Small laboratories and workshops that empty vacuum chambers, or back high-vacuum pumps, need an oil-sealed two-stage rotary vane vacuum pump. It stands on or under a bench and runs day and night beside people. It pumps air and water vapour, never corrosive gas.

Some users want the lowest pressure, while others pass gas for hours. Some loads are dry, some damp, some wet. The operator must be able to suit the pump to each by hand, and see the oil level. If the power fails or the drive stops, neither air nor oil may run back into the chamber. The exhaust should leave no mist or smell in the room, the bench shouldn't shake, and a leak must stay under the pump.

The maker builds small pumps. Tools must pay back within two years, and its deburring drum takes nothing longer than 400 mm.

| Target or limit | Value |
|---|---|
| Pumping speed at 50 Hz | at least 10 m³/h |
| Lowest pressure, dry gas | 0.005 mbar or less |
| Inlet shut after the drive stops | within 1 s |
| Space, complete | 350 x 700 x 550 mm high |
| Mass without stand and exhaust treatment | 35 kg at most |
| Room, continuous duty | 15 to 35 °C |
| Leaked oil held | at least 1 litre |
| Gas connections | KF25, ISO 2861: 40 mm outside, recess 26.2 mm |
| Supply | 230 V, 50 Hz, single phase, 5 A at most; detachable lead to an IEC 60320 C14 inlet |
| Yearly volume | 4,000 |
| Making cost | 900 euros at most |

## Design

**Swept volume and loads**

1. **Volume.** Leakage and poor filling may cost a fifth, so 10 m³/h needs about 12.5 m³/h swept. I choose 161 cm³ a turn: x 1,450 rpm x 60 = 14.0 m³/h.
2. **Loads.** A 450 W motor at 1,500 rpm gives 2.9 N m; I use 3. Clogged exhaust elements can hold back about 0.4 bar before their bypasses open, so the oil box is worked for 0.5 bar. On its 113 x 163 mm mouth that is 920 N, or 230 N on each of four M6 screws.

**Fitting the stages into 35 kg**

3. **Direct drive.** A belt-driven pump at 500 rpm runs more quietly. For 12.5 m³/h it must sweep 417 cm³ a turn, so in the same bore its stages total 233 mm instead of 90. Each millimetre carries about 70 g of iron and steel, which adds 10 kg. The direct-drive pump is already estimated at 22 to 30 kg, so the belt loses.
4. **One bore for both stages.** Both have 80 mm bores and 62.9 mm rotors, 8.5 mm off centre. The first is 51 mm long and the second 39, a ratio of 1.31. A smaller second bore would need its own boring tools and rotor size, which the cost aim doesn't favour.
5. **Iron round steel.** Aluminium stators would be lighter. From 20 to 90 °C, though, they would outgrow a 51 mm steel rotor by 51 x 11e-6 x 70 = 0.04 mm and open its 0.06 mm total end play to 0.10. Grey iron grows with the rotor and serves as its plain bearing. The gap at the top of the bore is 40 - 8.5 - 31.45 = 0.05 mm.
6. **Vanes.** Each rotor has a closed window for two phenolic laminate vanes, so the journals on both sides stay whole. Springs between the vanes push them out. They travel 17 mm and are 35 high, so about half stays in the slot. Oldham couplings link the rotors, which therefore need no exact common axis.

**Oil that seals, and tells the inlet when to shut**

7. **Oil supply.** A single-blade pump on the shaft's free end draws from the oil box. A sprung 6 mm ball spills the surplus: 2.4 N on a 4 mm seat is 1.9 bar. A spool opens its port at about 1.3 bar and lets oil through to the middle bearing, second stage and inlet valve.
8. **Inlet valve.** A solenoid valve follows the voltage, so it would stay open if the coupling failed. An oil-driven piston follows the shaft. Its area is π/4 x (34² - 10²) = 829 mm², which at 1.9 bar gives 157 N. The spring resists with 58 to 85 N over the 6 mm travel, and the stem's ring with about 10 N. When the shaft stops, the spool drops, vents the piston and lets air into the stages, so the spring shuts the inlet.

**Suiting the pump to the gas**

9. **Two controls.** For damp gas, a knob with three sprung positions offers no air, a 1.5 mm hole or a 2.5 mm hole into the second stage. For long gas loads, a brass needle also sends oil through a 0.6 mm jet to the first stage; closed, it favours low pressure.

**Heat, mist, shaking and drips**

10. **Cooling.** The oil box has about 0.13 m² of plain surface. In still air at 10 W/m²K and 55 K over the room it sheds 72 W, against up to 450 W of shaft power. So the motor coupling is also a 92 mm fan, which blows air through the adaptor's sides and along ribs on the box. With oil at up to 90 °C the box can burn a hand, so a steel guard in two halves stands round it on the stand's upper plate, 10 mm clear of its sides. It adds 1.3 kg to the stand. It is open at the sight glass, the plugs and the exhaust, and 14 to 15 mm high over the plate, under its front and most of its sides. Fingers can still reach the box at all these places, so the plugs are turned, and the plate is gripped beside the box, only once the pump has cooled. A hot-surface warning has still to be added to the model. The ribs' air leaves through slots and corner gaps 10 mm wide. The guard still slows the air, so the oil's temperature must be tested with it on. The rating plate, which it would hide on the box, is on the terminal lid.
11. **Exhaust.** A filter stands on the exhaust port. Gas passes a glass fibre element for mist, then carbon for smell. Oil collects in a bowl with a drain plug.
12. **Stand.** Rubber mounts straight under the pump's feet would stand on 120 x 194 mm, narrow for a 478 mm stack. Two steel plates spread them to 176 x 314 mm. Four mounts of 15 kg carry 60 kg, against at most 35 for the pump and about 7 for upper plate, guard and filter. A welded polypropylene tray lies under it all.

**Mains in one closed box**

13. All wiring lies in a terminal box on the motor: inlet, 6.3 A fuse, switch, run capacitor and earth. Under the lid the fuse would lie among parts that are live if the cord is still in. So it sits in a drawer in the inlet, which opens from outside, and only with the cord out. With an assumed efficiency of 0.62 and power factor of 0.93, the current is 450 / (0.62 x 0.93 x 230) = 3.4 A.

**Making, at 4,000 a year**

- Oil box, base, sight-glass bezel, fan coupling: die-cast A380, drafted; sealing faces machined.
- Adaptor, the central body: gravity die-cast A356, whose thick walls must be sound, as they hold vacuum and oil passages.
- Stators and end plate: sand-cast iron with 1° draft, then milled, bored and ground.
- Rotors: C45 steel, turned, milled and ground. The seals run on a hardened sleeve.
- Flanges, seal carrier, valve parts, selector, hub: turned, some then milled.
- Oldham couplings: sintered, with all shapes along one axis.
- Vanes and blade: milled from laminate sheet.
- Plates, tray sheets, reed, clamp, baffle, guard: laser-cut; the last three bent. A guard in one piece would need a blank of about 600 mm; each half needs 360 mm, which the drum takes. Both steel plates of the stand, 440 mm, are too long for it, so their edges are chamfered 0.3 mm: hands meet the upper one's in use, and the lower one's when the stand is lifted out of the tray.
- Covers, terminal box, ballast knob, plugs, filter shells: injection moulded with even walls. The coupling's rubber element is moulded too.
- Gaskets, mat and ducting sheet: die cut. Springs: coiled.

**Bought:** motor, capacitor, electrical fittings, rubber mounts, lip seals, O-rings, filter elements, strainers, sight glass, KF25 clamp and fasteners.

**Assembly**

1. Fit inlet spring, valve, inlet flange, selector, ballast knob and top plate to the adaptor.
2. Add seal carrier, gasket and first stator with its valves.
3. Slide in the first rotor with sleeve and vanes, then coupling, second stage, coupling, oil pump and end plate.
4. Fit reed, clamp, baffle, oil box, plugs and exhaust flange.
5. Fit hub, ducting sheet, rubber element, base, lifting plate, and motor with fan.
6. Fit the terminal box, lay the wiring, test earth and insulation, then close the lid and covers.
7. Bolt the pump to the upper plate, set it on its mounts in the tray, screw on the guard, clamp on the filter, fill and test.

**Check against the brief**

| Target | Verdict |
|---|---|
| 10 m³/h | to be tested; 14.0 swept |
| 0.005 mbar | to be tested |
| Shut within 1 s | to be tested; estimated 0.4 s with warm oil |
| No air or oil back into the chamber | to be tested; the air that passes before the valve shuts must be worked out |
| Space | met: 305 x 630 x 478 mm, within 350 x 700 x 550 |
| 35 kg | to be weighed; estimated 22 to 30 |
| 15 to 35 °C, continuous | to be tested with the guard on, and started at 15 °C; oil estimated to reach up to 90 °C without it, but the heat that fan and ribs carry off is not yet worked out |
| 1 litre held | met: it stands about 9 mm deep inside a 99 mm wall |
| KF25 | met: 40 mm outside, 26.2 mm recess at inlet, exhaust and both filter ports |
| Supply | 230 V and C14 inlet met; 3.4 A to be measured |
| 4,000 a year | processes chosen for it; tool payback within two years isn't shown and needs quotes |
| 900 euros | not costed, which takes a priced parts list; served by the shared bore, cast housings and bought motor |
| Oil level in sight | met: an 82 mm window spans both level marks |
| Lowest pressure or long gas loads; dry, damp or wet | set by hand, the first two with the needle, the others with the knob; water vapour capacity to be worked out and tested |
| Mist, smell, shaking | to be tested |

**Two faults to mend and two points to settle before release, then a trade-off I accept**

- The need to switch both poles is missed. The switch breaks only the live wire, because the floor leaves no room for a second row of receptacles. A plug that fits either way round can then leave the motor live when switched off. Where a two-pole switch, its four receptacles and their wires can lie has still to be worked out; the model doesn't have them. The cord must be pulled before the lid comes off.
- The hot-surface warning is missing. A label must be added to the guard, beside its openings.
- There is no air bleed to quieten the pump at its lowest pressure. The buyer must be asked what noise is allowed, and a bleed added if the pump exceeds it.
- The spool's timing is worked out with warm oil, not proven. It must also be worked out at 15 °C; a wider drain hole in the spool would speed it.
- The pump is wired for 230 V only.

design.py (build123d, millimetres) builds the pieces and their assembly, and ends with product, the parts list, where each made piece names the folder of its shop programs. Its other words: bodies: what moves as one, the first standing still; joins: how the copies of a body hold; joints: a tree, each at 0 in the pose drawn; after: joints that move first; holds_by: the pair that keeps a setting, or hand, or load; stops: copies that meet at the end of a range; followers: pushed along until they touch; springs: their two ends; order: each copy with the way it comes from, and how far; show: about six seconds of the product at work; pushed: stays until it is moved on; limbs: a latch, tab or flap that bends as part of its piece; yearly: how many are made in a year; spec: the ratings, loads, sizes and flows of such a product; harnesses: wires and cables with their ends, holds and runs, cut to length; fills: oil, gas, sand, potting or vacuum in a vessel, not drawn. Part 1 of 3:

FILE: design.py
"""Two-stage rotary vane vacuum pump, 12 m3/h, with mist filter, isolating plates and drip tray."""
from math import cos, radians, sin, sqrt, tan

from build123d import *


# Standards
PITCH = {3: 0.5, 4: 0.7, 5: 0.8, 6: 1, 8: 1.25, 10: 1, 12: 1.75, 16: 1.5, 27: 1.5}  # M10, M16 and M27 are fine
CLEAR = {3: 3.4, 4: 4.5, 5: 5.5, 6: 6.6, 8: 9, 12: 13.5}
HEAD_ROOM, HEAD_SINK = 11, 7  # counterbore for M6
KF_D, KF_RIM, KF_TUBE, KF_RECESS, KF_DEPTH, KF_WEB, KF_BACK = 40, 3, 28, 26.2, 2.5, 3.9, 15  # KF25, ISO 2861
CORD, GROOVE_W, GROOVE_H = 2.5, 3.3, 2  # O-rings of 2.5, squeezed by a fifth
FINE_CORD, FINE_GROOVE_W = 1.5, 2
GASKET_T, GASKET_GAP = 0.5, 0.4  # plain sheet with no printed bead
SPONGE_T, SPONGE_GAP = 1.5, 1
LEAD, SHORT_LEAD = 1.5, 0.8  # depth of the 30 degree lead-ins for seals
EDGE_BREAK, INNER_R = 0.3, 1.2  # on cut edges that a hand meets; in the corners of mouldings
KEY_W, KEY_L, KEY_SEAT, KEYWAY = 5, 14, 4, 9.3  # DIN 6885 on a shaft of 14: floor of the seat and of the keyway, from the axis

# Tray and plates; y = 0 is the joint of oil box and adaptor
TRAY_W, TRAY_L, TRAY_H, TRAY_T, TRAY_Y = 305, 630, 105, 6, 53
PLATE_W, PLATE_L, PLATE_T = 254, 440, 6
MOUNT_H, MOUNT_FLANGE, MOUNT_PITCH = 44, 3, 72
MOUNTS = [(x, y) for x in (-88, 88) for y in (-157, 157)]
MOUNT_SCREWS = [(x, y + s * MOUNT_PITCH / 2) for x, y in MOUNTS for s in (-1, 1)]
TRANSIT_HOLES = [(x, y) for x in (-108, 108) for y in (-200, 200)]
MAT_L, MAT_T = 266, 1
BASE_W, BASE_FRONT, BASE_REAR, BASE_H, BASE_WALL, FOOT_H = 146, -30, 190, 19, 4, 7
FEET = [(x, y) for x in (-60, 60) for y in (-17, 177)]
BASE_BOLTS = [(x, y) for x in (-50, 50) for y in (33, 84.5)]

# Pumping cartridge, seen from the oil box with the shaft at (0, 0); 2 x 1580 mm2 x 51 = 161 cm3 a turn
BORE_D, ROTOR_D, OFFSET = 80, 62.9, 8.5
HV_L, LV_L, HV_WALL, LV_WALL, END_PLAY = 51, 39, 20, 18, 0.03
HV_H, LV_H, PUMP_H, PUMP_FLANGE, END_T = HV_WALL + HV_L, LV_WALL + LV_L, 20, 8, 5
STATOR_SIDE = [(9, -67, 7), (12.5, -54.5, 4), (31, -45.5, 3), (35, -50, 4), (51, -50, 8), (51, -32, 5), (47, -27, 5),
               (47, -3, 10), (52.5, 5, 10), (52.5, 62, 10)]  # close round the bore, to leave room for oil
STATOR_TOP, LUG_W, LUG_TOP = STATOR_SIDE[-1][1], 84, 81
HV_SCREWS, LV_SCREWS = [(-41, 51), (43, 51), (0, -57)], [(-42, 30), (41, -40)]
END_SCREWS, DOWELS, BODY_DOWELS = [(-41, 42), (41, 42), (0, -57)], [(-41, -40), (44, 23)], [(-36, -8), (36, -8)]
DOWEL_D, END_DOWEL_D, DOWEL_L, DOWEL_HOLE = 6, 8, 12, 7
DOWEL_FLOAT = 0.5  # each way: the second dowel of a pair enters a slot that points at the first
END_PLATE = [(8, -69, 8), (28, -16, 20), (30, 26, 6), (51, 35, 5), (51, 51, 7), (-4, 62, 20), (-51, 51, 7), (-51, 35, 5),
             (-28.5, 26, 6), (-28.5, -69, 10)]
HV_INLET, DUCT_D, HV_INLET_DEPTH = (28, 30), 18, 46
LV_INLET, LV_INLET_D = (27, 41.5), 12
SCALLOP_D, SCALLOP_W, SCALLOP_DEPTH, SCALLOP_ANGLE = 40, 16, 4, 35
TRANSFER, TRANSFER_W, TRANSFER_DEPTH = [(-18, 22), (-18, 41.5), LV_INLET], 10, 14
LV_PORT, LV_PORT_DEPTH = [LV_INLET, (20, 20)], 20
GALLERY_D, CHANNEL_DEPTH, GALLERY_Z = 4, 3, 66
PUMP_LINE, OIL_LINE = (-6, 53), (3, 53)  # oil before and after the dump valve
BALLAST_LINE, NOTCH_W = (-43, 12), 2
HV_JET, JET_D, JET_L, JET_MOUTH = (-31, 10), 0.6, 2.5, 5  # jet and oil notch meter the oil to the stages
FEED_AT, FEED_D, FEED_DEPTH = (-8, -67, 12), 5, 60  # sump oil to the drive journal
BEARING_FEED_D, GALLERY_PLUG = 3.8, 5  # pressure oil to the middle bearing
OIL_PORT, MODE_PORT, BALLAST_PORT = (OIL_LINE[0], GALLERY_Z), (-20, GALLERY_Z), (-32, GALLERY_Z)
DUMP_X, DUMP_SEAT = 11, 33
DUMP_IN, DUMP_OUT = (DUMP_X, DUMP_SEAT - 1), (DUMP_X, DUMP_SEAT + 10)
BACK_CHANNELS = [[PUMP_LINE, (PUMP_LINE[0], DUMP_IN[1]), DUMP_IN], [OIL_PORT, OIL_LINE, DUMP_OUT],
                 [MODE_PORT, (-20, 40), HV_JET], [BALLAST_PORT, (-32, 40), BALLAST_LINE]]
BALLAST_NOTCH, OIL_NOTCH, OIL_NOTCH_DEPTH = [BALLAST_LINE, (-33, 8)], [OIL_LINE, (-6, 29)], 0.3
PUMP_D, PUMP_L, PUMP_OFFSET, BLADE_SLOT, BLADE_L = 30, 5, 1.9, 4, 29.6
SUMP_HOLE, SUMP_D, PUMP_CHANNEL_W = (-17, -58), 13, 6  # the intake lies 16 under the lower level mark
OIL_STRAINER_D, STRAINER_T, STRAINER_SEAT = 16, 2.5, 3
PUMP_CHANNELS = [[SUMP_HOLE, (17, -20), (22, 3), (11, 3)], [PUMP_LINE, (-21, 20), (-21, 3), (-11, 3)]]  # suction, delivery
THRUST_GROOVE, THRUST_GROOVE_DEPTH = [(-7, 2), (-10.5, 3)], 11  # delivery oil gets behind the oil pump's rotor and holds it on the end plate
JOURNAL_D, JOURNAL_L, STUB_D, STUB_L, RUNNING = 22, 12, 26, 8, 0.04
SLOT_W, SLOT_OVER, DRIVE_SLOT, TONGUE_H, OLDHAM_T = 8.2, 0.3, 8, 3, 1.8
VANE_PLAY, BLADE_PLAY = 0.15, 0.1
VANE_T, VANE_H, POCKET_D, POCKET_DEPTH = SLOT_W - VANE_PLAY, 35, 5, 15
SEAL_D, SEAL_W, SLEEVE_D, SLEEVE_BORE, SLEEVE_L, PRESS = 30, 7, 20, 16, 34, 0.02  # lip seals 20 x 30 x 7, DIN 3760
SHAFT_D, SHAFT_L, SHAFT_FLAT, SLIP = 14, 82, 6, 0.02

# Valves of the cartridge
BALL_D, BALL_ROOM, VALVE_THREAD = 6, 6.8, 12  # the relief lifts at 1.9 bar, the ballast check at 0.2
RELIEF_AT, RELIEF_SEAT, SPILL_Y, SPILL_D, CHECK_DEPTH = 11, 57, 65.5, 5, 16.1
SPILL, DUMP_VENT = (PUMP_LINE[0], SPILL_Y), (DUMP_X, SPILL_Y)
DUMP_D, DUMP_LAND, DUMP_STROKE, DUMP_PLUG_L, BLEED_Z = 8, 9, 9, 8, 11.5
DUMP_L = LUG_TOP - DUMP_PLUG_L - DUMP_STROKE - DUMP_SEAT
REED_Z, REED_T, REED_W, REED_ROOT, REED_TIP = 58, 0.2, 34, 19, -23
EXHAUSTS, EXHAUST_D, REED_SCREWS = [(-16, -9.5), (-16, 9.5)], 9, [(12, -9.5), (12, 9.5)]
CLAMP_T, CLAMP_KNEE, CLAMP_LEG, CLAMP_ANGLE = 2, 2, 25, 8
BAFFLE_T, BAFFLE_W, BAFFLE_PATH = 1, 36, [(20, 0), (3.5, 0), (3.5, 15), (-30, 15), (-30, 0)]
FLAP_AT, FLAP_END = 19.5, 3

# Adaptor and controls
BODY_W, BODY_L, BODY_TOP, BODY_BOTTOM, DECK_Z, PARTING_DRAFT = 142, 100, 94.5, -80, 80, 1
DECK_FRONT, DECK_REAR = 8, 88
# the floor is thicker in front of its rib, whose root it feeds as the casting freezes
BODY_ROOM = [(23, -65, 5), (43, -65, 5), (43, -31, 4), (57, -31, 4), (57, -68, 5), (72, -68, 5), (72, 52, 5),
             (57, 52, 4), (57, 35, 4), (43, 35, 4), (43, 52, 5), (23, 52, 5)]
BODY_FLOOR = BODY_ROOM[0][1] - BODY_BOTTOM
INTAKE_FRONT, INTAKE_REAR, AIRWAY_X, AIRWAY_Z = 80, 89, 62, 50  # air comes in behind the fan and leaves between the oil box's ribs
INLET, KNOB, FLANGE_Z = (36, 38), (-32, 38), 125
COLLAR_D, COLLAR_T, COLLAR_NOTCH, RECESS_D = 46, 3, 4, 46.4
VALVE_BORE, PISTON_D, PISTON_H, CROWN_T, NECK_D, WELL_D, THROAT_D = 38, 34, 10, 3, 10, 28, 20
SEAT_Z, STEP_Z, PISTON_Z, WELL_Z, VALVE_STROKE = 90, 52, 41, 16, 6
PISTON_STOP = PISTON_Z - PISTON_H - VALVE_STROKE
GUIDE_T, GUIDE_SPIGOT, GUIDE_BOSS, NECK_CORD, NECK_GROOVE_W = 2, 7, 11, 2, 2.7
CUP_GROOVE, GUIDE_GROOVE, NECK_GROOVE, HEAD_GROOVE = -8.5, -5.3, 15, 46.4
CAGE_D, CAGE_BORE, CAGE_PORT_D, INLET_STRAINER_D, INLET_STRAINER_Z = 29, 25, 11, 23, 109
GAS_PORT, GAS_PORT_D, GAS_WAY_DEPTH = (HV_INLET[0], 61), 16, 14
PISTON_VENT, VENT_D = [(44, 20), (54, 20)], 5
FEED_POCKET_D = 30
TOP_PLATE_T, TOP_SCREWS = 5, [(x, y) for x in (-55, 55) for y in (17, 59)]
KNOB_D, KNOB_TRACK, KNOB_STEP, PORT_ANGLE, PIN_ANGLE, DETENT_ANGLE = 28, 18.5, 30, 270, 45, 135
GATE_FLAT = 22  # from the knob's axis; it keeps the gate's scar off the wall of the recess
ORIFICES, DETENT_HOLE, DETENT_BALL, DETENT_ROOM, DETENT_DEPTH = (1.5, 2.5), 2.5, 4, 4.2, 12
PORT_SEAT_D, PORT_SEAT_DEPTH, STOP_PIN_D, STOP_PIN_DEPTH = 7.5, 1, 3, 7.5
SELECTOR, SELECTOR_TRAVEL = (INLET[1], GALLERY_Z), 3
SELECTOR_BORES = [(14, 17), (12, 27), (9, 57), (6.5, 77)]  # collar, O-ring, chamber, seat: diameter and depth
SELECTOR_THREAD, SELECTOR_GROOVE, SELECTOR_STOP, SELECTOR_D, SELECTOR_H = 39, -24.5, 9.5, 24, 18
CARRIER_Y, CARRIER_BORE, CARRIER_D, CARRIER_FLATS, CARRIER_T, CARRIER_L, CARRIER_GROOVE = 20, 36, 56, 40, 4, 14, 2
CARRIER_PITCH, CARRIER_ANGLE = 47, 135
HUB_Y, HUB_D, HUB_L, PEG_D, PEG_CIRCLE, PEG_DEPTH = 44, 40, 18, 8, 25, 10
SHEET_Y, SHEET_T = HUB_Y + HUB_L, 1
ELEMENT_Y, ELEMENT_D, ELEMENT_T = SHEET_Y + SHEET_T, 44, 10  # 1 of end play, so that it puts no thrust on the rotor
FAN_Y, FAN_D, FAN_L, FAN_HUB, FAN_SCREW, BLADE_H = 74, 92, 21, 30, 16, 10
SPIGOT_D, MOTOR_BOLTS = 95, [(x, z) for x in (-58, 58) for z in (-60, 60)]
COVER_T, COVER_W, COVER_TONGUE, PANEL_SCREWS = 2.5, 120, 5, [(50, 42), (50, -38)]
LIFT_T, MOTOR_FLANGE, MOTOR_R, MOTOR_END, WASHER_T, SHOULDER_D = 4, 12, 72, 316, 0.7, 17

# Terminal box
TERMINAL_W, TERMINAL_FRONT, TERMINAL_REAR, TERMINAL_Z, SKIRT_Z, LID_H = 156, 117, 300, 98, 12, 23
LID_SCREWS, TERMINAL_SCREWS = [(-60, 287), (60, 287), (-28, 130), (28, 130)], [(0, 150), (0, 238)]
SOCKET_AT, SWITCH_AT, SOCKET_CUT, SWITCH_CUT, SOCKET_PITCH = (254, 60), (260, 66), (28, 29), (30, 22), 40  # IEC 60320 C14 with a fuse drawer
EARTH_AT, LUG_T, LEDGE_Z, MOTOR_PAD_Z = (0, 213, 78), 0.8, 40, 74

# Wiring in the terminal box
TAB_T, WIDE_TAB, NARROW_TAB = 0.8, (6.3, 8), (4.8, 6.5)  # IEC 61210: width, length
PANEL_DEPTH, BLOCK_Z = 16, 84  # the backs of inlet and switch; the top of the motor's terminal block
SOCKET_TABS = {"L": (-7, 6.5), "PE": (0, 6.5), "N": (7, 6.5)}  # from outside, with its earth pin up, a C14 has live on the left
SWITCH_TABS = {"in": (-7, 5), "out": (7, 5)}
SUPPLY_TABS, CAPACITOR_TABS = {"U1": (-8, 186), "U2": (-8, 196)}, {"Z1": (2, 180), "Z2": (10, 180)}
LUG_L, LUG_BARREL, LUG_AXIS, LUG_TURN = 17, 4.6, 2.5, 60
TIE_POINTS = {"inlet": (30, 267, 180), "switch": (-30, 267, 180), "motor": (-36, 222, 90), "capacitor": (27, 156, 180)}  # x, y, turn
FLOOR_BOSS_D, FLOOR_BOSS_H, PILOT_D, PILOT_DEPTH = 7.5, 13, 2.8, 11.7
EAR_W, EAR_T, EAR_HOLE = 10, 2, 3.9  # the screwed foot of a tie mount
BRIDGE_AT, BRIDGE_W, BRIDGE_H, TIE_SLOT_W, TIE_SLOT_H = 11, 6, 5.5, 4, 1.8
CAN_AT, CAN_D, CAN_L, CAN_STUD, STUD_WASHER_T = (55, 222, 80), 35, 65, 16, 1.6  # run capacitor, from the root of its M8 stud
CAN_LEADS = {"Z1": (-4, 0), "Z2": (4, 0)}
RIB_T, RIB_DRAFT, STUD_WALL_H, CRADLE_AT, CRADLE_DROP = 1.6, 0.5, 11, 52, 6

# Oil box, seen from the front
BOX_L, BOX_W, BOX_TOP, BOX_SIDE, BOX_WALL, BOX_DRAFT, CORE_DRAFT = 165, 147, 97, 59.5, 3.5, 0.6, 0.8
FIN_PITCH, FIN_GAP, FIN_GAPS = 13, 7.4, 8
BOX_BOLTS, BOX_LUG = [(x, z) for x in (-65, 65) for z in (-64, 64)], 28
EXHAUST, FILLERS, PAD_Z, PORT_THREAD, PLUG_D = (-32, -131), [(32, -131), (32, -89)], 95, 27, 37
EXHAUST_H, EXHAUST_FLATS = 24, 30
DRAIN, DRAIN_THREAD, DRAIN_HEAD, DRAIN_FACE = (41, -63.5), 16, 25, 158
SIGHT, SIGHT_FACE, BEZEL_W, BEZEL_L, BEZEL_T, BEZEL_PITCH = (-36, -2), 158, 33, 143, 10.5, 125
LABEL_AT, LABEL_W, LABEL_H, LABEL_T = (0, 212), 63, 114, 0.5  # on the terminal lid, as the guard hides the box
GUARD_X, GUARD_FRONT, GUARD_TOP, GUARD_FLOOR, GUARD_T, GUARD_FOOT = 84, 176, BOX_TOP + 4, BODY_BOTTOM - BASE_H - MAT_T, 1.5, 18
GUARD_SCREWS = [(x, y) for x in (-94, 94) for y in (-155, -128)]
WINDOW_W, WINDOW_L, WINDOW_Y, LEVEL_MARKS = 9, 82, 5, (34, -33)
GLASS_W, GLASS_L, GLASS_T, GLASS_ROOM, SIGHT_THREAD = 22, 106, 3, 3.1, 10.7
OVAL_W, OVAL_L, OVAL_GROOVE, OVAL_DEPTH = 16, 91, 3.3, 1.8  # O-ring behind the glass

# Mist filter, from the joint of its shells
FILTER_W, FILTER_L, FILTER_WALL, BOWL_H, HOOD_H, HOOD_NECK, HOOD_PANEL = 113, 102, 2.5, 71, 80, 19, 0.4
BOWL_NECK = 22  # lets the clamp's wings turn
FILTER_SCREWS, LUG_H, LUG_SEAT, WELL_MOUTH = [(x, y) for x in (-49, 49) for y in (-43, 43)], 24.5, 3.5, 10
STOP_D, BOWL_DRAIN_Z, BOWL_DRAIN_Y = 8, 62, 50
CLAMP_BOLT, CLAMP_TURN = 32, -20
STANDPIPE_END, SPIGOT_END, MIST_H, ODOUR_H, SOCKET_DEPTH, SPRING_BOSS, CAP_T = 36, 68, 75, 28, 8, 7.5, 3

# wire, outside, active coils, free length, fitted length
SPRINGS = {"vane": (0.5, 4.6, 26, 48, 38), "low vane": (0.5, 4.6, 26, 48, 40), "inlet": (2.2, 27, 3, 35, PISTON_Z - CROWN_T - WELL_Z),
           "relief": (0.5, 5.5, 9, 14.7, 9.8), "dump": (0.6, 7.2, 14, 47, DUMP_L + DUMP_STROKE - DUMP_LAND),
           "check": (0.4, 5.5, 10, 13.5, 12), "detent": (0.5, 3.8, 7, 11.5, 9), "bypass": (1.8, 34, 3, 33, 18)}

CUT = Mode.SUBTRACT


# ---- Sketch and feature helpers

def level(z):
    return Plane.XY.offset(z)


def polar(radius, angle, centre=(0, 0)):
    return centre[0] + radius * cos(radians(angle)), centre[1] + radius * sin(radians(angle))


def span(x0, y0, x1, y1, r=0):
    """Corners (x, y, radius) of a rectangle."""
    (x0, x1), (y0, y1) = sorted((x0, x1)), sorted((y0, y1))
    return [(x0, y0, r), (x1, y0, r), (x1, y1, r), (x0, y1, r)]


def rect(w, h, r=0, at=(0, 0)):
    return span(at[0] - w / 2, at[1] - h / 2, at[0] + w / 2, at[1] + h / 2, r)


def both_sides(right):
    return right + [(-x, y, r) for x, y, r in reversed(right)]


def outline(corners):
    with BuildSketch(mode=Mode.PRIVATE) as sketch:
        Polygon(*[c[:2] for c in corners], align=None)
        for x, y, r in corners:
            if r:
                fillet(sketch.vertices().sort_by_distance((x, y, 0))[0], r)
    return sketch.face()


def prism(plane, corners, height, taper=0, mode=Mode.ADD, blend=0):
    """An outline, extruded; it narrows away from the plane by the taper, and blend rounds its top."""
    with BuildPart(mode=Mode.PRIVATE) as body:
        extrude(outline(corners), height, dir=(0, 0, 1))
        if taper:
            draft(body.faces() - body.faces().filter_by(Plane.XY), Plane.XY, taper if height > 0 else -taper)
        if blend:
            fillet(body.edges().group_by(Axis.Z)[-1], blend)
    add(plane * body.part, mode=mode)


def turned(profile, at=Location(), mode=Mode.ADD):
    """A profile of (diameter, z), revolved."""
    with BuildPart(mode=Mode.PRIVATE) as body:
        revolve(Plane.XZ * outline([(d / 2, z, 0) for d, z in profile]), Axis.Z)
    add(at * body.part, mode=mode)


def bosses(plane, places, d, height, taper=0, mode=Mode.ADD):
    for place in places:
        extrude(plane * Pos(place) * Face(Wire.make_circle(d / 2)), height, dir=plane.z_dir, taper=taper, mode=mode)


def holes(plane, places, d, depth, taper=0):
    bosses(plane, places, d, -depth, taper, CUT)


def tap_drill(size):
    return round(size - PITCH[size] + 0.01, 1)


def tapped(plane, places, size, depth):
    """A blind thread, drilled three pitches deeper."""
    holes(plane, places, size, depth)
    holes(plane, places, tap_drill(size), depth + 3 * PITCH[size])


def reamed(plane, places, d, depth):
    holes(plane, places, d, depth)
    holes(plane, places, d - 0.2, depth + 1)


def seal_lead(plane, place, d, depth=LEAD):
    turned([(0, 0), (d + 2 * depth * tan(radians(30)), 0), (d, -depth), (0, -depth)], plane.location * Pos(place), CUT)


def channel(plane, path, width, depth, taper=0):
    with BuildSketch(mode=Mode.PRIVATE) as sketch:
        for a, b in zip(path, path[1:]):
            SlotCenterPoint((Vector(a) + Vector(b)) / 2, b, width)
    extrude(plane * sketch.face(), -depth, dir=plane.z_dir, taper=taper, mode=CUT)


def inside_corners(part, low, high):
    """The edges between two heights at which two faces meet in a hollow kink."""
    faces = {face: set(face.edges()) for face in part.faces()}

    def hollow(edge):
        normals = [face.normal_at(edge @ 0.5) for face, edges in faces.items() if edge in edges]
        kink = normals[0] - normals[-1]
        return kink.length > 0.5 and part.is_inside(edge @ 0.5 + 0.05 * kink)

    return part.edges().filter_by_position(Axis.Z, low, high).filter_by(hollow)


def groove(d, root, z, width=GROOVE_W):
    return [(d, z), (root, z), (root, z + width), (d, z + width)]


def kf_flange(z, bore):
    """KF25 from its tube round to its bore, with the face at z."""
    back = z - KF_RIM - (KF_D - KF_TUBE) / 2 * tan(radians(KF_BACK))
    return [(KF_TUBE, back), (KF_D, z - KF_RIM), (KF_D, z), (KF_RECESS, z), (KF_RECESS, z - KF_DEPTH), (bore, z - KF_DEPTH)]


def mirrored(places):
    return [(-x, y) for x, y in places]


def upward(height, at=0):
    """The top of a piece whose z runs along the shaft."""
    return Plane((0, height, at), x_dir=(1, 0, 0), z_dir=(0, 1, 0))


BACK = Plane((0, 0, 0), x_dir=(-1, 0, 0), z_dir=(0, 0, -1))


# ---- Tray and plates

def make_tray_floor():
    with BuildPart() as p:
        prism(Plane.XY, rect(TRAY_W - 2 * TRAY_T, TRAY_L - 2 * TRAY_T), TRAY_T)
    return p.part


def make_tray_side():
    with BuildPart() as p:
        prism(Plane.XY, rect(TRAY_H, TRAY_L - 2 * TRAY_T), TRAY_T)
    return p.part


def make_tray_end():
    with BuildPart() as p:
        prism(Plane.XY, rect(TRAY_W, TRAY_H), TRAY_T)
    return p.part


def make_lower_plate():
    with BuildPart() as p:
        prism(Plane.XY, rect(PLATE_W, PLATE_L, 2), PLATE_T)
        chamfer(p.faces().filter_by(Plane.XY).edges(), EDGE_BREAK)
        holes(level(PLATE_T), MOUNT_SCREWS + TRANSIT_HOLES, 6, PLATE_T)
    return p.part


def make_upper_plate():
    with BuildPart() as p:
        prism(Plane.XY, rect(PLATE_W, PLATE_L, 2), PLATE_T)
        chamfer(p.faces().filter_by(Plane.XY).edges(), EDGE_BREAK)
        holes(level(PLATE_T), MOUNTS, CLEAR[12], PLATE_T)
        holes(level(PLATE_T), [(x, y - TRAY_Y) for x, y in FEET], CLEAR[8], PLATE_T)
        holes(level(PLATE_T), [(x, y - TRAY_Y) for x, y in GUARD_SCREWS], 6, PLATE_T)
    return p.part


def make_mat():
    with BuildPart() as p:
        prism(Plane.XY, rect(PLATE_W, MAT_L, 1), MAT_T)
        holes(level(MAT_T), [(x, y - TRAY_Y) for x, y in FEET], CLEAR[8], MAT_T)
    return p.part


def make_isolator():
    with BuildPart() as p:
        prism(Plane.XY, both_sides([(10, -45, 3), (31, -23, 8), (31, 23, 8), (10, 45, 3)]), MOUNT_FLANGE)
        turned([(0, 0), (58, 0), (56, 14), (42, 36), (34, 38), (34, MOUNT_H), (12, MOUNT_H), (12, 20), (0, 20)])
        holes(level(MOUNT_FLANGE), [(0, -MOUNT_PITCH / 2), (0, MOUNT_PITCH / 2)], CLEAR[6], MOUNT_FLANGE)
    return p.part


def make_base(stock=0):
    with BuildPart() as p:
        prism(Plane.XY, span(-BASE_W / 2, BASE_FRONT, BASE_W / 2, BASE_REAR, 5), BASE_H + stock, 2)
        for x, y in FEET:
            prism(level(FOOT_H), rect(40, 40, 6, (x + (10 if x > 0 else -10), y + (10 if y > 0 else -10))), BASE_H, -3, CUT)
        ends = [span(-46, BASE_FRONT + 4, 46, -5, 3), span(-46, 165, 46, BASE_REAR - 4, 3)]
        cells = [span(s * 1.5, y0, s * 69, y1, 3) for s in (-1, 1) for y0, y1 in ((-2, 51), (54, 106), (109, 162))]
        for pocket in ends + cells:  # ribbed underside
            prism(Plane.XY, pocket, BASE_H - BASE_WALL, 2.5, CUT, 1.5)
        bosses(Plane.XY, FEET, CLEAR[8] + 1, FOOT_H, 4, CUT)
        bosses(level(BASE_H - BASE_WALL), BASE_BOLTS, CLEAR[6], BASE_WALL + stock, -5, CUT)
    return p.part


# ---- Adaptor and what sits in it

FRONT, DECK = Plane.XZ, level(DECK_Z)
REAR = Plane((0, BODY_L, 0), x_dir=(-1, 0, 0), z_dir=(0, 1, 0))
UNDERSIDE = Plane((0, 0, BODY_BOTTOM), x_dir=(-1, 0, 0), z_dir=(0, 0, -1))
RIGHT = Plane.YZ.offset(BODY_W / 2)
LEFT = Plane((-BODY_W / 2, 0, 0), x_dir=(0, -1, 0), z_dir=(-1, 0, 0))
CARRIER_SCREWS = [polar(s * CARRIER_PITCH / 2, CARRIER_ANGLE) for s in (-1, 1)]
CARRIER_SEAT = [(*polar(y, 270 - CARRIER_ANGLE, polar(x, 180 - CARRIER_ANGLE)), r)
                for x, y, r in rect(CARRIER_D + 2, CARRIER_FLATS + 1, 10.5)]
AIR_PORT, STOP_PIN, DETENT = [polar(KNOB_TRACK, angle, KNOB) for angle in (PORT_ANGLE, PIN_ANGLE, DETENT_ANGLE)]
DECK_PINS = [(SELECTOR_STOP - BODY_W / 2, SELECTOR[0]), polar(COLLAR_D / 2, 0, INLET)]  # the selector's stop, the inlet flange's key
FEED_POCKET = (DUMP_X + FEED_POCKET_D / 2, INLET[1])
FAN_BORE_L = BODY_L - BODY_ROOM[5][0] + 1


def adaptor_casting(stock=0):
    """A frame, open to both sides and parted through the valve tower."""
    parting, half, grown = Plane.YZ.offset(INLET[0]), BODY_W / 2 + stock, 2 * stock
    top, deck, bottom = BODY_TOP + grown, DECK_Z + grown, BODY_BOTTOM - grown
    side = [(-grown, bottom), (BODY_L + grown, bottom), (BODY_L + grown, top), (DECK_REAR - grown, top),
            (DECK_REAR - grown, deck), (DECK_FRONT + grown, deck), (DECK_FRONT + grown, top), (-grown, top)]
    with BuildPart() as tower:
        turned([(0, 10), (42, 11), (44, 24), (44, 44), (50, 50), (50, 76), (0, 76)], Pos(INLET))
        split(bisect_by=Plane((15.5, 0, 15.5), z_dir=(1, 0, 1)))  # room for the seal carrier
    with BuildPart() as p:
        for way in (-1, 1):
            prism(parting, [(y, z, 0) for y, z in side], way * half - INLET[0], PARTING_DRAFT if stock else 0)
            for room in (BODY_ROOM, span(INTAKE_FRONT, -68, INTAKE_REAR, 71, 4)):
                prism(parting, room, way * half - INLET[0], -PARTING_DRAFT, CUT)
            prism(Plane.YZ.offset(way * AIRWAY_X), span(-10, -AIRWAY_Z, 30, AIRWAY_Z), way * 15, -5, CUT)
            split(bisect_by=Plane((way * (BODY_W / 2 - 4.5), 0, BODY_TOP), z_dir=(-way, 0, -1)))
        add(tower.part)
        prism(parting, span(18, 35.5, 50, 56, 3), -32, PARTING_DRAFT)  # wall round the oil feed to the piston
        turned([(0, WELL_Z + 2), (WELL_D - 5, WELL_Z + 2), (PISTON_D - 4, STEP_Z + 2), (VALVE_BORE - 6, STEP_Z + 4),
                (VALVE_BORE - 3.5, deck), (0, deck)], Pos(INLET), CUT)
    return p.part


def make_adaptor():
    recess = DECK.offset(-COLLAR_T)
    with BuildPart() as p:
        add(adaptor_casting())
        holes(FRONT, [(0, 0)], CARRIER_BORE, CARRIER_Y + 3)
        holes(FRONT, [GAS_PORT], GAS_PORT_D, INLET[1])
        channel(FRONT, [GAS_PORT, HV_INLET], GAS_PORT_D, GAS_WAY_DEPTH)
        holes(FRONT, PISTON_VENT[:1], VENT_D, INLET[1])  # the piston's underside is open to the oil box
        channel(FRONT, PISTON_VENT, VENT_D, VENT_D)
        reamed(FRONT, BODY_DOWELS, DOWEL_D, DOWEL_HOLE)
        holes(FRONT, [OIL_PORT, MODE_PORT, DUMP_OUT], GALLERY_D, SELECTOR[0])
        holes(FRONT, [BALLAST_PORT], GALLERY_D, AIR_PORT[1] + 2.5)
        holes(FRONT, CARRIER_SCREWS, 4, CARRIER_Y + 3)
        tapped(FRONT, HV_SCREWS + BOX_BOLTS, 6, 13.5)
        holes(REAR, [(0, 0)], SPIGOT_D, FAN_BORE_L)
        holes(REAR, MOTOR_BOLTS, 6, 14)
        prism(REAR.offset(CARRIER_Y - BODY_L), CARRIER_SEAT, 5, mode=CUT)
        holes(DECK, [INLET, KNOB], RECESS_D, COLLAR_T)
        holes(DECK, [INLET], VALVE_BORE, DECK_Z - STEP_Z)
        holes(DECK, [INLET], PISTON_D, DECK_Z - PISTON_STOP)
        channel(level(PISTON_Z + GALLERY_D), [INLET, FEED_POCKET], FEED_POCKET_D, GALLERY_D)
        holes(DECK, [INLET], WELL_D, DECK_Z - WELL_Z)
        tapped(DECK, TOP_SCREWS, 6, 13)
        holes(recess, [AIR_PORT], PORT_SEAT_D, PORT_SEAT_DEPTH)
        holes(DECK, [AIR_PORT], 3, DECK_Z - GALLERY_Z)
        holes(recess, [DETENT], DETENT_ROOM, DETENT_DEPTH)
        reamed(recess, [STOP_PIN], STOP_PIN_D, STOP_PIN_DEPTH)
        reamed(DECK, DECK_PINS, STOP_PIN_D, 10)
        for d, depth in SELECTOR_BORES + [(10, SELECTOR_THREAD)]:
            holes(LEFT, mirrored([SELECTOR]), d, depth)
        tapped(LEFT, mirrored(PANEL_SCREWS), 4, 11)
        tapped(RIGHT, PANEL_SCREWS, 4, 11)
        holes(UNDERSIDE, BASE_BOLTS, 6, BODY_FLOOR)
        seal_lead(recess, INLET, VALVE_BORE)
        seal_lead(level(STEP_Z), INLET, PISTON_D)
        seal_lead(REAR.offset(CARRIER_Y - BODY_L), (0, 0), CARRIER_BORE)
        seal_lead(LEFT.offset(-SELECTOR_BORES[0][1]), *mirrored([SELECTOR]), SELECTOR_BORES[1][0])
    return p.part


CUP_D, CUP_END, CUP_SEAT, CAGE_PORT_Z = VALVE_BORE - 0.05, STEP_Z + GUIDE_T + 0.1 - DECK_Z, SEAT_Z - DECK_Z, GAS_PORT[1] + 1 - DECK_Z
INLET_CUP = [(CAGE_D, CUP_END), (CAGE_D, -11), (CUP_D - 1, -11), (CUP_D, -10), *groove(CUP_D, 34, CUP_GROOVE),
             (CUP_D, -COLLAR_T), (COLLAR_D, -COLLAR_T), (COLLAR_D, 0)]
INLET_NECK = [(KF_D, 0), (KF_D, 20), (KF_TUBE, 23), *kf_flange(FLANGE_Z - DECK_Z, INLET_STRAINER_D + 2 * EDGE_BREAK),
              (INLET_STRAINER_D, FLANGE_Z - DECK_Z - KF_DEPTH - EDGE_BREAK),
              (INLET_STRAINER_D, INLET_STRAINER_Z - DECK_Z), (THROAT_D, INLET_STRAINER_Z - DECK_Z)]
HEAD_CHAMBER = groove(CAGE_BORE, 30, CUP_SEAT, -17)


def make_inlet_flange():
    """The valve's seat; the cage under it holds the valve guide down."""
    with BuildPart() as p:
        turned([*INLET_CUP, *INLET_NECK, (THROAT_D, CUP_SEAT), *HEAD_CHAMBER[1:], (CAGE_BORE, CUP_END)])
        chamfer(p.edges().group_by(Axis.Z)[-1], EDGE_BREAK)
        for side in (Plane.XZ, Plane.YZ):
            holes(side.offset(CAGE_D), [(0, CAGE_PORT_Z)], CAGE_PORT_D, 2 * CAGE_D)
        prism(Plane.XY, rect(COLLAR_NOTCH, COLLAR_NOTCH, 0, (COLLAR_D / 2, 0)), -COLLAR_T, mode=CUT)
    return p.part


STEM_D = NECK_D - 0.08
VALVE_STEM = [(STEM_D - 0.8, 0), (STEM_D, 0.7), *groove(STEM_D, 6.8, NECK_GROOVE, NECK_GROOVE_W),
              (STEM_D, HEAD_GROOVE - 8), (24, HEAD_GROOVE - 2), (24, HEAD_GROOVE)]
VALVE_HEAD = [VALVE_STEM[-1], (18, HEAD_GROOVE), (18, HEAD_GROOVE + 3), (19.5, HEAD_GROOVE + 3), (19.5, HEAD_GROOVE + 4)]


def make_inlet_valve():
    with BuildPart() as p:
        turned([(0, 0), *VALVE_STEM, *VALVE_HEAD[1:], (0, VALVE_HEAD[-1][1])])
        tapped(BACK, [(0, 0)], 5, 10.5)
    return p.part


PISTON = [(16, 2.5), (16, 0), (PISTON_D - 0.1, 0), (PISTON_D - 0.1, -PISTON_H)]
PISTON_SKIRT = [(WELL_D, -PISTON_H), (WELL_D, -CROWN_T)]


def make_inlet_piston():
    """Oil at 1.9 bar opens the valve with 157 N at any inlet pressure; the spring shuts it with 85 to 58 N, and the stem's ring drags 10 N."""
    with BuildPart() as p:
        turned([(CLEAR[5], 0), (NECK_D, 0), (NECK_D, PISTON[0][1]), *PISTON, *PISTON_SKIRT, (CLEAR[5], -CROWN_T)])
    return p.part


GUIDE_D = PISTON_D - 0.03
GUIDE = [(15, GUIDE_BOSS), (15, GUIDE_T), (VALVE_BORE - 0.3, GUIDE_T), (VALVE_BORE - 0.3, 0), (GUIDE_D, 0),
         *groove(GUIDE_D, 30, GUIDE_GROOVE)[::-1], (GUIDE_D, -GUIDE_SPIGOT)]
GUIDE_BORE = [(NECK_D + 1.6, GUIDE_BOSS), (NECK_D, GUIDE_BOSS - LEAD), (NECK_D, -GUIDE_SPIGOT)]


def make_valve_guide():
    """It parts the oil over the piston from the vacuum."""
    with BuildPart() as p:
        turned(GUIDE + GUIDE_BORE[::-1])
    return p.part


def make_top_plate():
    top = level(TOP_PLATE_T)
    with BuildPart() as p:
        prism(Plane.XY, rect(128, 58, 5, (0, INLET[1])), TOP_PLATE_T)
        holes(top, [INLET], KF_D + 0.6, TOP_PLATE_T)
        holes(top, [KNOB], KNOB_D + 2 * INNER_R + 0.6, TOP_PLATE_T)
        channel(top, [KNOB, AIR_PORT], 5, TOP_PLATE_T)  # lets ballast air in
        holes(top, TOP_SCREWS, CLEAR[6], TOP_PLATE_T)
    return p.part


def make_ballast_knob():
    disc = COLLAR_T - 0.2
    with BuildPart() as p:
        turned([(23, 0), (COLLAR_D, 0), (COLLAR_D, disc), (KNOB_D, disc), (KNOB_D - 0.6, 21), (0, 21), (0, 18.5), (22.4, 18.5)])
        fillet(inside_corners(p.part, 0, 21), INNER_R)
        split(bisect_by=Plane.YZ.offset(-GATE_FLAT))
        prism(level(21), rect(3, 25, 1.2), 9, 2)
        for step, d in enumerate(ORIFICES, 1):
            holes(level(disc), [polar(KNOB_TRACK, PORT_ANGLE - step * KNOB_STEP)], d, disc)
        holes(level(disc), [polar(KNOB_TRACK, DETENT_ANGLE - step * KNOB_STEP) for step in range(3)], DETENT_HOLE, disc)
        with BuildSketch():
            with BuildLine(mode=Mode.PRIVATE):
                track = CenterArc((0, 0), KNOB_TRACK, PIN_ANGLE - 0.4, 0.8 - 2 * KNOB_STEP)
            SlotArc(track, STOP_PIN_D + 0.3)
        extrude(amount=disc, mode=CUT)
    return p.part


SELECTOR_SEAT = -SELECTOR_BORES[2][1]
NEEDLE = [(5, SELECTOR_SEAT - 2), (8, SELECTOR_SEAT + 2), (8, -38), (10, -37), (10, -28.5), (8.4, -28.5), (8.4, -26.5),
          (11.9, -26.5), *groove(11.9, 9.6, SELECTOR_GROOVE, FINE_GROOVE_W), (11.9, -16.5), (13.9, -16.5),
          *groove(13.9, 7.6, -SELECTOR_STOP - STOP_PIN_D / 2 - SELECTOR_TRAVEL, STOP_PIN_D + SELECTOR_TRAVEL + 0.5), (13.9, 0.5)]
SELECTOR_HEAD = [(SELECTOR_D, 0.5), (SELECTOR_D, SELECTOR_H - 1), (SELECTOR_D - 2, SELECTOR_H)]
FLUTES, FLUTE_D = [polar(SELECTOR_D / 2 + 2.5, 60 * k) for k in range(6)], 8


def make_mode_selector():
    with BuildPart() as p:
        turned([(0, NEEDLE[0][1]), *NEEDLE, *SELECTOR_HEAD, (0, SELECTOR_H)])
        holes(level(SELECTOR_H), FLUTES, FLUTE_D, SELECTOR_H - COVER_T)
    return p.part


CARRIER = [(CARRIER_D, -CARRIER_T), (CARRIER_D, 0), (CARRIER_BORE - 0.05, 0), *groove(CARRIER_BORE - 0.05, 32, CARRIER_GROOVE),
           (CARRIER_BORE - 0.05, CARRIER_L - 1), (CARRIER_BORE - 1, CARRIER_L)]
CARRIER_INSIDE = [(SEAL_D + 0.9, CARRIER_L), (SEAL_D, CARRIER_L - SHORT_LEAD), (SEAL_D, CARRIER_L - SEAL_W),
                  (22, CARRIER_L - SEAL_W), (22, -CARRIER_T)]


def make_seal_carrier():
    with BuildPart() as p:
        turned(CARRIER + CARRIER_INSIDE)
        Box(2 * CARRIER_D, CARRIER_FLATS, 4 * CARRIER_L, mode=Mode.INTERSECT)
        holes(Plane.XY, [(-CARRIER_PITCH / 2, 0), (CARRIER_PITCH / 2, 0)], CLEAR[4], CARRIER_T)
    return p.part


# ---- Pumping cartridge; z runs along the shaft, away from the motor

BORE_AT = (0, -OFFSET)
STATOR, VALVE_LUG = both_sides(STATOR_SIDE), span(-LUG_W / 2, 50, LUG_W / 2, LUG_TOP + 2, 6)
VALVE_TOP, REED_SEAT, BEARING_TOP = upward(LUG_TOP, RELIEF_AT), upward(REED_Z, LV_WALL + LV_L / 2), upward(STATOR_TOP, LV_WALL / 2)
RELIEF_BORE, DUMP_BORE, BEARING_FEED = [(PUMP_LINE[0], 0)], [(DUMP_X, 0)], [(OIL_LINE[0], 0)]
GALLERIES = [PUMP_LINE, OIL_LINE, BALLAST_LINE]
REED_POOL = span(-35, -45, 24, 24, 10.5)  # keeps the reed under oil
FEED = Plane(FEED_AT, x_dir=(1, 0, 0), z_dir=(0, -1, 0))
SCALLOP = polar((BORE_D - SCALLOP_D) / 2 + SCALLOP_DEPTH, SCALLOP_ANGLE, BORE_AT)


def dowel_slot(pair):
    first, second = map(Vector, pair)
    return [second + (first - second).normalized() * way * DOWEL_FLOAT for way in (-1, 1)]


def pumping_chamber(face, stage):
    """The scallop keeps the inlet open until the room behind a vane is at its largest."""
    holes(face, [BORE_AT], BORE_D, stage)
    holes(face.offset((SCALLOP_W - stage) / 2), [SCALLOP], SCALLOP_D, SCALLOP_W)


def make_hv_stator():
    face = level(HV_H)
    with BuildPart() as p:
        prism(Plane.XY, STATOR, HV_H, 1)
        prism(Plane.XY, VALVE_LUG, HV_WALL, 1)
        split(bisect_by=VALVE_TOP, keep=Keep.BOTTOM)
        pumping_chamber(face, HV_L)
        holes(face, [(0, 0)], JOURNAL_D, HV_H)
        holes(face, HV_SCREWS, CLEAR[6], HV_H)
        holes(face, HV_SCREWS, HEAD_ROOM, HEAD_SINK)
        tapped(face, LV_SCREWS, 6, 14)
        reamed(face, DOWELS, DOWEL_D, DOWEL_HOLE)
        reamed(BACK, mirrored(BODY_DOWELS[:1]), DOWEL_D, DOWEL_HOLE)
        channel(BACK, dowel_slot(mirrored(BODY_DOWELS)), DOWEL_D + SLIP, DOWEL_HOLE)
        holes(face, GALLERIES, GALLERY_D, HV_H)
        holes(face, [BALLAST_LINE], BALL_ROOM, CHECK_DEPTH)
        channel(face, TRANSFER, TRANSFER_W, TRANSFER_DEPTH)
        holes(BACK, [(0, 0)], SEAL_D, SEAL_W)
        seal_lead(BACK, (0, 0), SEAL_D, SHORT_LEAD)
        holes(BACK, mirrored([HV_INLET]), DUCT_D, HV_INLET_DEPTH)
        holes(BACK, mirrored([HV_JET]), JET_D, HV_WALL)
        holes(face, [HV_JET], JET_MOUTH, HV_H - CHANNEL_DEPTH - JET_L)
        holes(FEED, [(0, 0)], FEED_D, FEED_DEPTH)
        for path in BACK_CHANNELS:
            channel(BACK, mirrored(path), GALLERY_D, CHANNEL_DEPTH)
        holes(VALVE_TOP, RELIEF_BORE, 8, VALVE_THREAD)
        holes(VALVE_TOP, RELIEF_BORE, BALL_ROOM, LUG_TOP - RELIEF_SEAT)
        holes(VALVE_TOP, RELIEF_BORE, GALLERY_D, LUG_TOP - PUMP_LINE[1] + 3)
        tapped(VALVE_TOP, DUMP_BORE, 10, DUMP_PLUG_L + 1.5)
        reamed(VALVE_TOP, DUMP_BORE, DUMP_D, LUG_TOP - DUMP_SEAT - 1)
        holes(BACK, mirrored([DUMP_IN, DUMP_OUT]), GALLERY_D, RELIEF_AT + 2)
        holes(level(HV_WALL), [SPILL, DUMP_VENT], SPILL_D, HV_WALL - RELIEF_AT)
    return p.part


SPOOL = [(6.5, 0), (6.5, 1.5), (DUMP_D - RUNNING, 1.5), (DUMP_D - RUNNING, DUMP_LAND), (5, DUMP_LAND), (5, DUMP_L)]


def make_dump_valve():
    """Oil lifts it past its port at 1.3 bar. At rest it shuts the pump's oil off, and opens inlet piston and stages to the air in the box."""
    with BuildPart() as p:
        turned([(0, 0), *SPOOL, (0, DUMP_L)])
        holes(BACK, [(0, 0)], 3, BLEED_Z + 1.5)
        holes(Plane.YZ.offset(DUMP_D / 2), [(0, BLEED_Z)], JET_D, DUMP_D / 2)  # lets it drop in 0.1 s
    return p.part


def make_stator_gasket():
    """Hard fibre, which keeps the screws' preload."""
    top = level(GASKET_GAP)
    with BuildPart() as p:
        prism(Plane.XY, STATOR, GASKET_GAP)
        prism(Plane.XY, VALVE_LUG, GASKET_GAP)
        holes(top, [(0, 0)], CARRIER_BORE, GASKET_GAP)
        holes(top, [HV_INLET], DUCT_D, GASKET_GAP)
        holes(top, HV_SCREWS + BODY_DOWELS, CLEAR[6], GASKET_GAP)
        holes(top, [OIL_PORT, MODE_PORT, BALLAST_PORT, DUMP_OUT], GALLERY_D, GASKET_GAP)
    return p.part


def make_lv_stator():
    face = level(LV_H)
    with BuildPart() as p:
        prism(Plane.XY, STATOR, LV_H, 1)
        prism(REED_SEAT, REED_POOL, 5, mode=CUT)
        pumping_chamber(face, LV_L)
        holes(face, [(0, 0)], STUB_D, LV_H)
        holes(face, LV_SCREWS, CLEAR[6], LV_H)
        holes(face, LV_SCREWS, HEAD_ROOM, HEAD_SINK)
        tapped(face, END_SCREWS, 6, 12)
        holes(face, DOWELS[:1], DOWEL_D, LV_H)  # right through, in one set-up with the bearing
        channel(BACK, dowel_slot(mirrored(DOWELS)), DOWEL_D + SLIP, DOWEL_HOLE)
        reamed(face, DOWELS, END_DOWEL_D, DOWEL_HOLE)
        holes(face, GALLERIES, GALLERY_D, LV_H)
        holes(BEARING_TOP, BEARING_FEED, BEARING_FEED_D, STATOR_TOP)
        tapped(BEARING_TOP, BEARING_FEED, GALLERY_PLUG, GALLERY_PLUG + 1.5)
        holes(face, [LV_INLET], LV_INLET_D, LV_H)
        channel(face, LV_PORT, TRANSFER_W, LV_PORT_DEPTH)
        channel(face, BALLAST_NOTCH, NOTCH_W, CHANNEL_DEPTH)
        channel(face, OIL_NOTCH, NOTCH_W, OIL_NOTCH_DEPTH)
        holes(REED_SEAT, EXHAUSTS, EXHAUST_D, 36)
        tapped(REED_SEAT, REED_SCREWS, 5, 11)
    return p.part


def make_oil_pump_stator():
    face = level(PUMP_H)
    with BuildPart() as p:
        prism(Plane.XY, STATOR, PUMP_FLANGE, 1)
        prism(Plane.XY, END_PLATE, PUMP_H, 1)
        holes(face, [(0, 0)], STUB_D, PUMP_H)
        holes(face, [(0, -PUMP_OFFSET)], PUMP_D, PUMP_L)
        holes(face, END_SCREWS, CLEAR[6], PUMP_H)
        holes(face, [PUMP_LINE], GALLERY_D, PUMP_H)
        holes(face, DOWELS[:1], END_DOWEL_D, PUMP_H)
        channel(face, dowel_slot(DOWELS), END_DOWEL_D + SLIP, PUMP_H)
        holes(face, [SUMP_HOLE], SUMP_D, CHANNEL_DEPTH)
        for path in PUMP_CHANNELS:
            channel(face, path, PUMP_CHANNEL_W, CHANNEL_DEPTH)
        channel(face, THRUST_GROOVE, PUMP_CHANNEL_W, THRUST_GROOVE_DEPTH)
    return p.part


SINK_D = 13.6  # for ISO 10642 M6


def make_end_plate():
    with BuildPart() as p:
        prism(Plane.XY, END_PLATE, END_T, 1)
        with Locations(*[(x, y, END_T) for x, y in END_SCREWS]):
            CounterSinkHole(CLEAR[6] / 2, SINK_D / 2, counter_sink_angle=90)
        holes(level(END_T), [SUMP_HOLE], SUMP_D, END_T)
        holes(level(END_T), [SUMP_HOLE], OIL_STRAINER_D, STRAINER_SEAT)
    return p.part


STUB = STUB_D - RUNNING
SLEEVE_END, HUB_SEAT = -JOURNAL_L - SLEEVE_L, -HV_WALL - GASKET_GAP - HUB_Y

HV_ROTOR = [(SHAFT_D - SLIP, -SHAFT_L, HUB_SEAT), (SLEEVE_BORE - 0.2, HUB_SEAT, SLEEVE_END - 2),  # diameter, from, to
            (SLEEVE_BORE + PRESS, SLEEVE_END, -JOURNAL_L), (JOURNAL_D - RUNNING, -JOURNAL_L, END_PLAY),
            (ROTOR_D, END_PLAY, HV_L - END_PLAY), (STUB, HV_L - END_PLAY, HV_L + STUB_L)]
LV_ROTOR = [(STUB, -STUB_L, END_PLAY), (ROTOR_D, END_PLAY, LV_L - END_PLAY), (STUB, LV_L - END_PLAY, LV_L + STUB_L)]
OIL_ROTOR_L = 10


def stepped(steps):
    return [(d, z) for d, *ends in steps for z in ends]


def rotor(steps, stage):
    """The vane slot is a window along x, which both journals bridge."""
    turned([(0, steps[0][1]), *stepped(steps), (0, steps[-1][2])])
    prism(level(-SLOT_OVER), rect(BORE_D, SLOT_W), stage + 2 * SLOT_OVER, mode=CUT)


def make_key():
    with BuildPart() as p:
        with BuildSketch(Plane.YZ.offset(KEY_SEAT)):
            SlotOverall(KEY_L, KEY_W, rotation=90)
        extrude(amount=KEY_W)
    return p.part


def make_hv_rotor():
    with BuildPart() as p:
        rotor(HV_ROTOR, HV_L)
        prism(level(HV_L + STUB_L), rect(DRIVE_SLOT, BORE_D), -TONGUE_H, mode=CUT)
        prism(level(-SHAFT_L), span(-SHAFT_FLAT, -SHAFT_D, -SHAFT_D, SHAFT_D), KEY_L, mode=CUT)
        add(Pos(0, 0, HUB_SEAT - HUB_L / 2) * make_key(), mode=CUT)
    return p.part


def make_lv_rotor():
    with BuildPart() as p:
        rotor(LV_ROTOR, LV_L)
        for z in (-STUB_L, LV_L + STUB_L - TONGUE_H):
            prism(level(z), rect(DRIVE_SLOT, BORE_D), TONGUE_H, mode=CUT)
    return p.part


def make_oil_pump_rotor():
    with BuildPart() as p:
        bosses(Plane.XY, [(0, 0)], STUB, OIL_ROTOR_L - END_PLAY)
        prism(Plane.XY, rect(DRIVE_SLOT, PUMP_D), TONGUE_H, mode=CUT)
        prism(level(OIL_ROTOR_L), rect(PUMP_D, BLADE_SLOT), -PUMP_L, mode=CUT)
    return p.part


def make_oil_pump_blade():
    with BuildPart() as p:
        with BuildSketch():
            SlotOverall(BLADE_L, BLADE_SLOT - BLADE_PLAY)
        extrude(amount=PUMP_L - BLADE_PLAY)
    return p.part


def spring_places(stage):
    return [(-stage / 4, 0), (stage / 4, 0)]


def vane(stage):
    with BuildPart() as p:
        with BuildSketch(Plane.YZ):
            Rectangle(VANE_T, VANE_H - VANE_T / 2, align=(Align.CENTER, Align.MIN))
            with Locations((0, VANE_H - VANE_T / 2)):
                Circle(VANE_T / 2)
        extrude(amount=(stage - VANE_PLAY) / 2, both=True)
        holes(BACK, spring_places(stage), POCKET_D, POCKET_DEPTH)
    return p.part


def make_hv_vane():
    return vane(HV_L)


def make_lv_vane():
    return vane(LV_L)


OLDHAM_D, TONGUE_W = STUB_D - 0.3, DRIVE_SLOT - 0.15


def make_oldham_coupling():
    with BuildPart() as p:
        Box(STUB_D, STUB_D, OLDHAM_T)
        prism(level(OLDHAM_T / 2), rect(TONGUE_W, STUB_D), TONGUE_H)
        prism(level(-OLDHAM_T / 2), rect(STUB_D, TONGUE_W), -TONGUE_H)
        Cylinder(OLDHAM_D / 2, STUB_D, mode=Mode.INTERSECT)
    return p.part


SLEEVE = [(SLEEVE_D - 1.5, 0), (SLEEVE_D, 2), (SLEEVE_D, SLEEVE_L)]


def make_shaft_sleeve():
    with BuildPart() as p:
        turned([(SLEEVE_BORE, 0), *SLEEVE, (SLEEVE_BORE, SLEEVE_L)])
    return p.part


def make_exhaust_reed():
    with BuildPart() as p:
        prism(Plane.XY, span(REED_TIP, -REED_W / 2, REED_ROOT, REED_W / 2, 3), REED_T)
        channel(level(REED_T), [(REED_TIP, 0), (-4, 0)], 4, REED_T)
        holes(level(REED_T), REED_SCREWS, CLEAR[5], REED_T)
    return p.part


def make_reed_clamp():
    """Its raised leg limits the reed's lift."""
    way = 180 - CLAMP_ANGLE
    tip = polar(CLAMP_LEG, way, (CLAMP_KNEE, 0))
    section = [(REED_ROOT, 0, 0), (REED_ROOT, CLAMP_T, 0), (CLAMP_KNEE + CLAMP_T * tan(radians(CLAMP_ANGLE / 2)), CLAMP_T, CLAMP_T),
               (*polar(CLAMP_T, way - 90, tip), 0), (*tip, 0), (CLAMP_KNEE, 0, 2 * CLAMP_T)]
    with BuildPart() as p:
        prism(Plane.XZ.offset(-REED_W / 2), section, REED_W)
        holes(level(CLAMP_T), REED_SCREWS, CLEAR[5], CLAMP_T)
    return p.part


def make_baffle():
    """Its front flap turns the spray away from the exhaust."""
    t = BAFFLE_T
    (foot, _), (riser, _), (_, roof), (lip, _), _ = BAFFLE_PATH
    section = [(foot, 0, 0), (foot, t, 0), (riser + t, t, t), (riser + t, roof + t, 2 * t), (lip - t, roof + t, 2 * t),
               (lip - t, 0, 0), (lip, 0, 0), (lip, roof, t), (riser, roof, t), (riser, 0, 2 * t)]
    flap = [(0, roof, 0), (0, roof + t, 0), (-FLAP_AT - t, roof + t, 2 * t), (-FLAP_AT - t, FLAP_END, 0), (-FLAP_AT, FLAP_END, 0), (-FLAP_AT, roof, t)]
    with BuildPart() as p:
        prism(Plane.XZ.offset(-BAFFLE_W / 2), section, BAFFLE_W)
        prism(Plane.YZ.offset(lip + 2 * t), flap, riser - lip - 4 * t)
        holes(level(t), REED_SCREWS, CLEAR[5], t)
    return p.part


# ---- Coupling; z runs toward the motor

PEGS = [(0, -PEG_CIRCLE / 2), (0, PEG_CIRCLE / 2)]
CROSS_PEGS = [(y, x) for x, y in PEGS]


def keyway(length):
    prism(Plane.XY, span(0, -KEY_W / 2, KEYWAY, KEY_W / 2), length, mode=CUT)
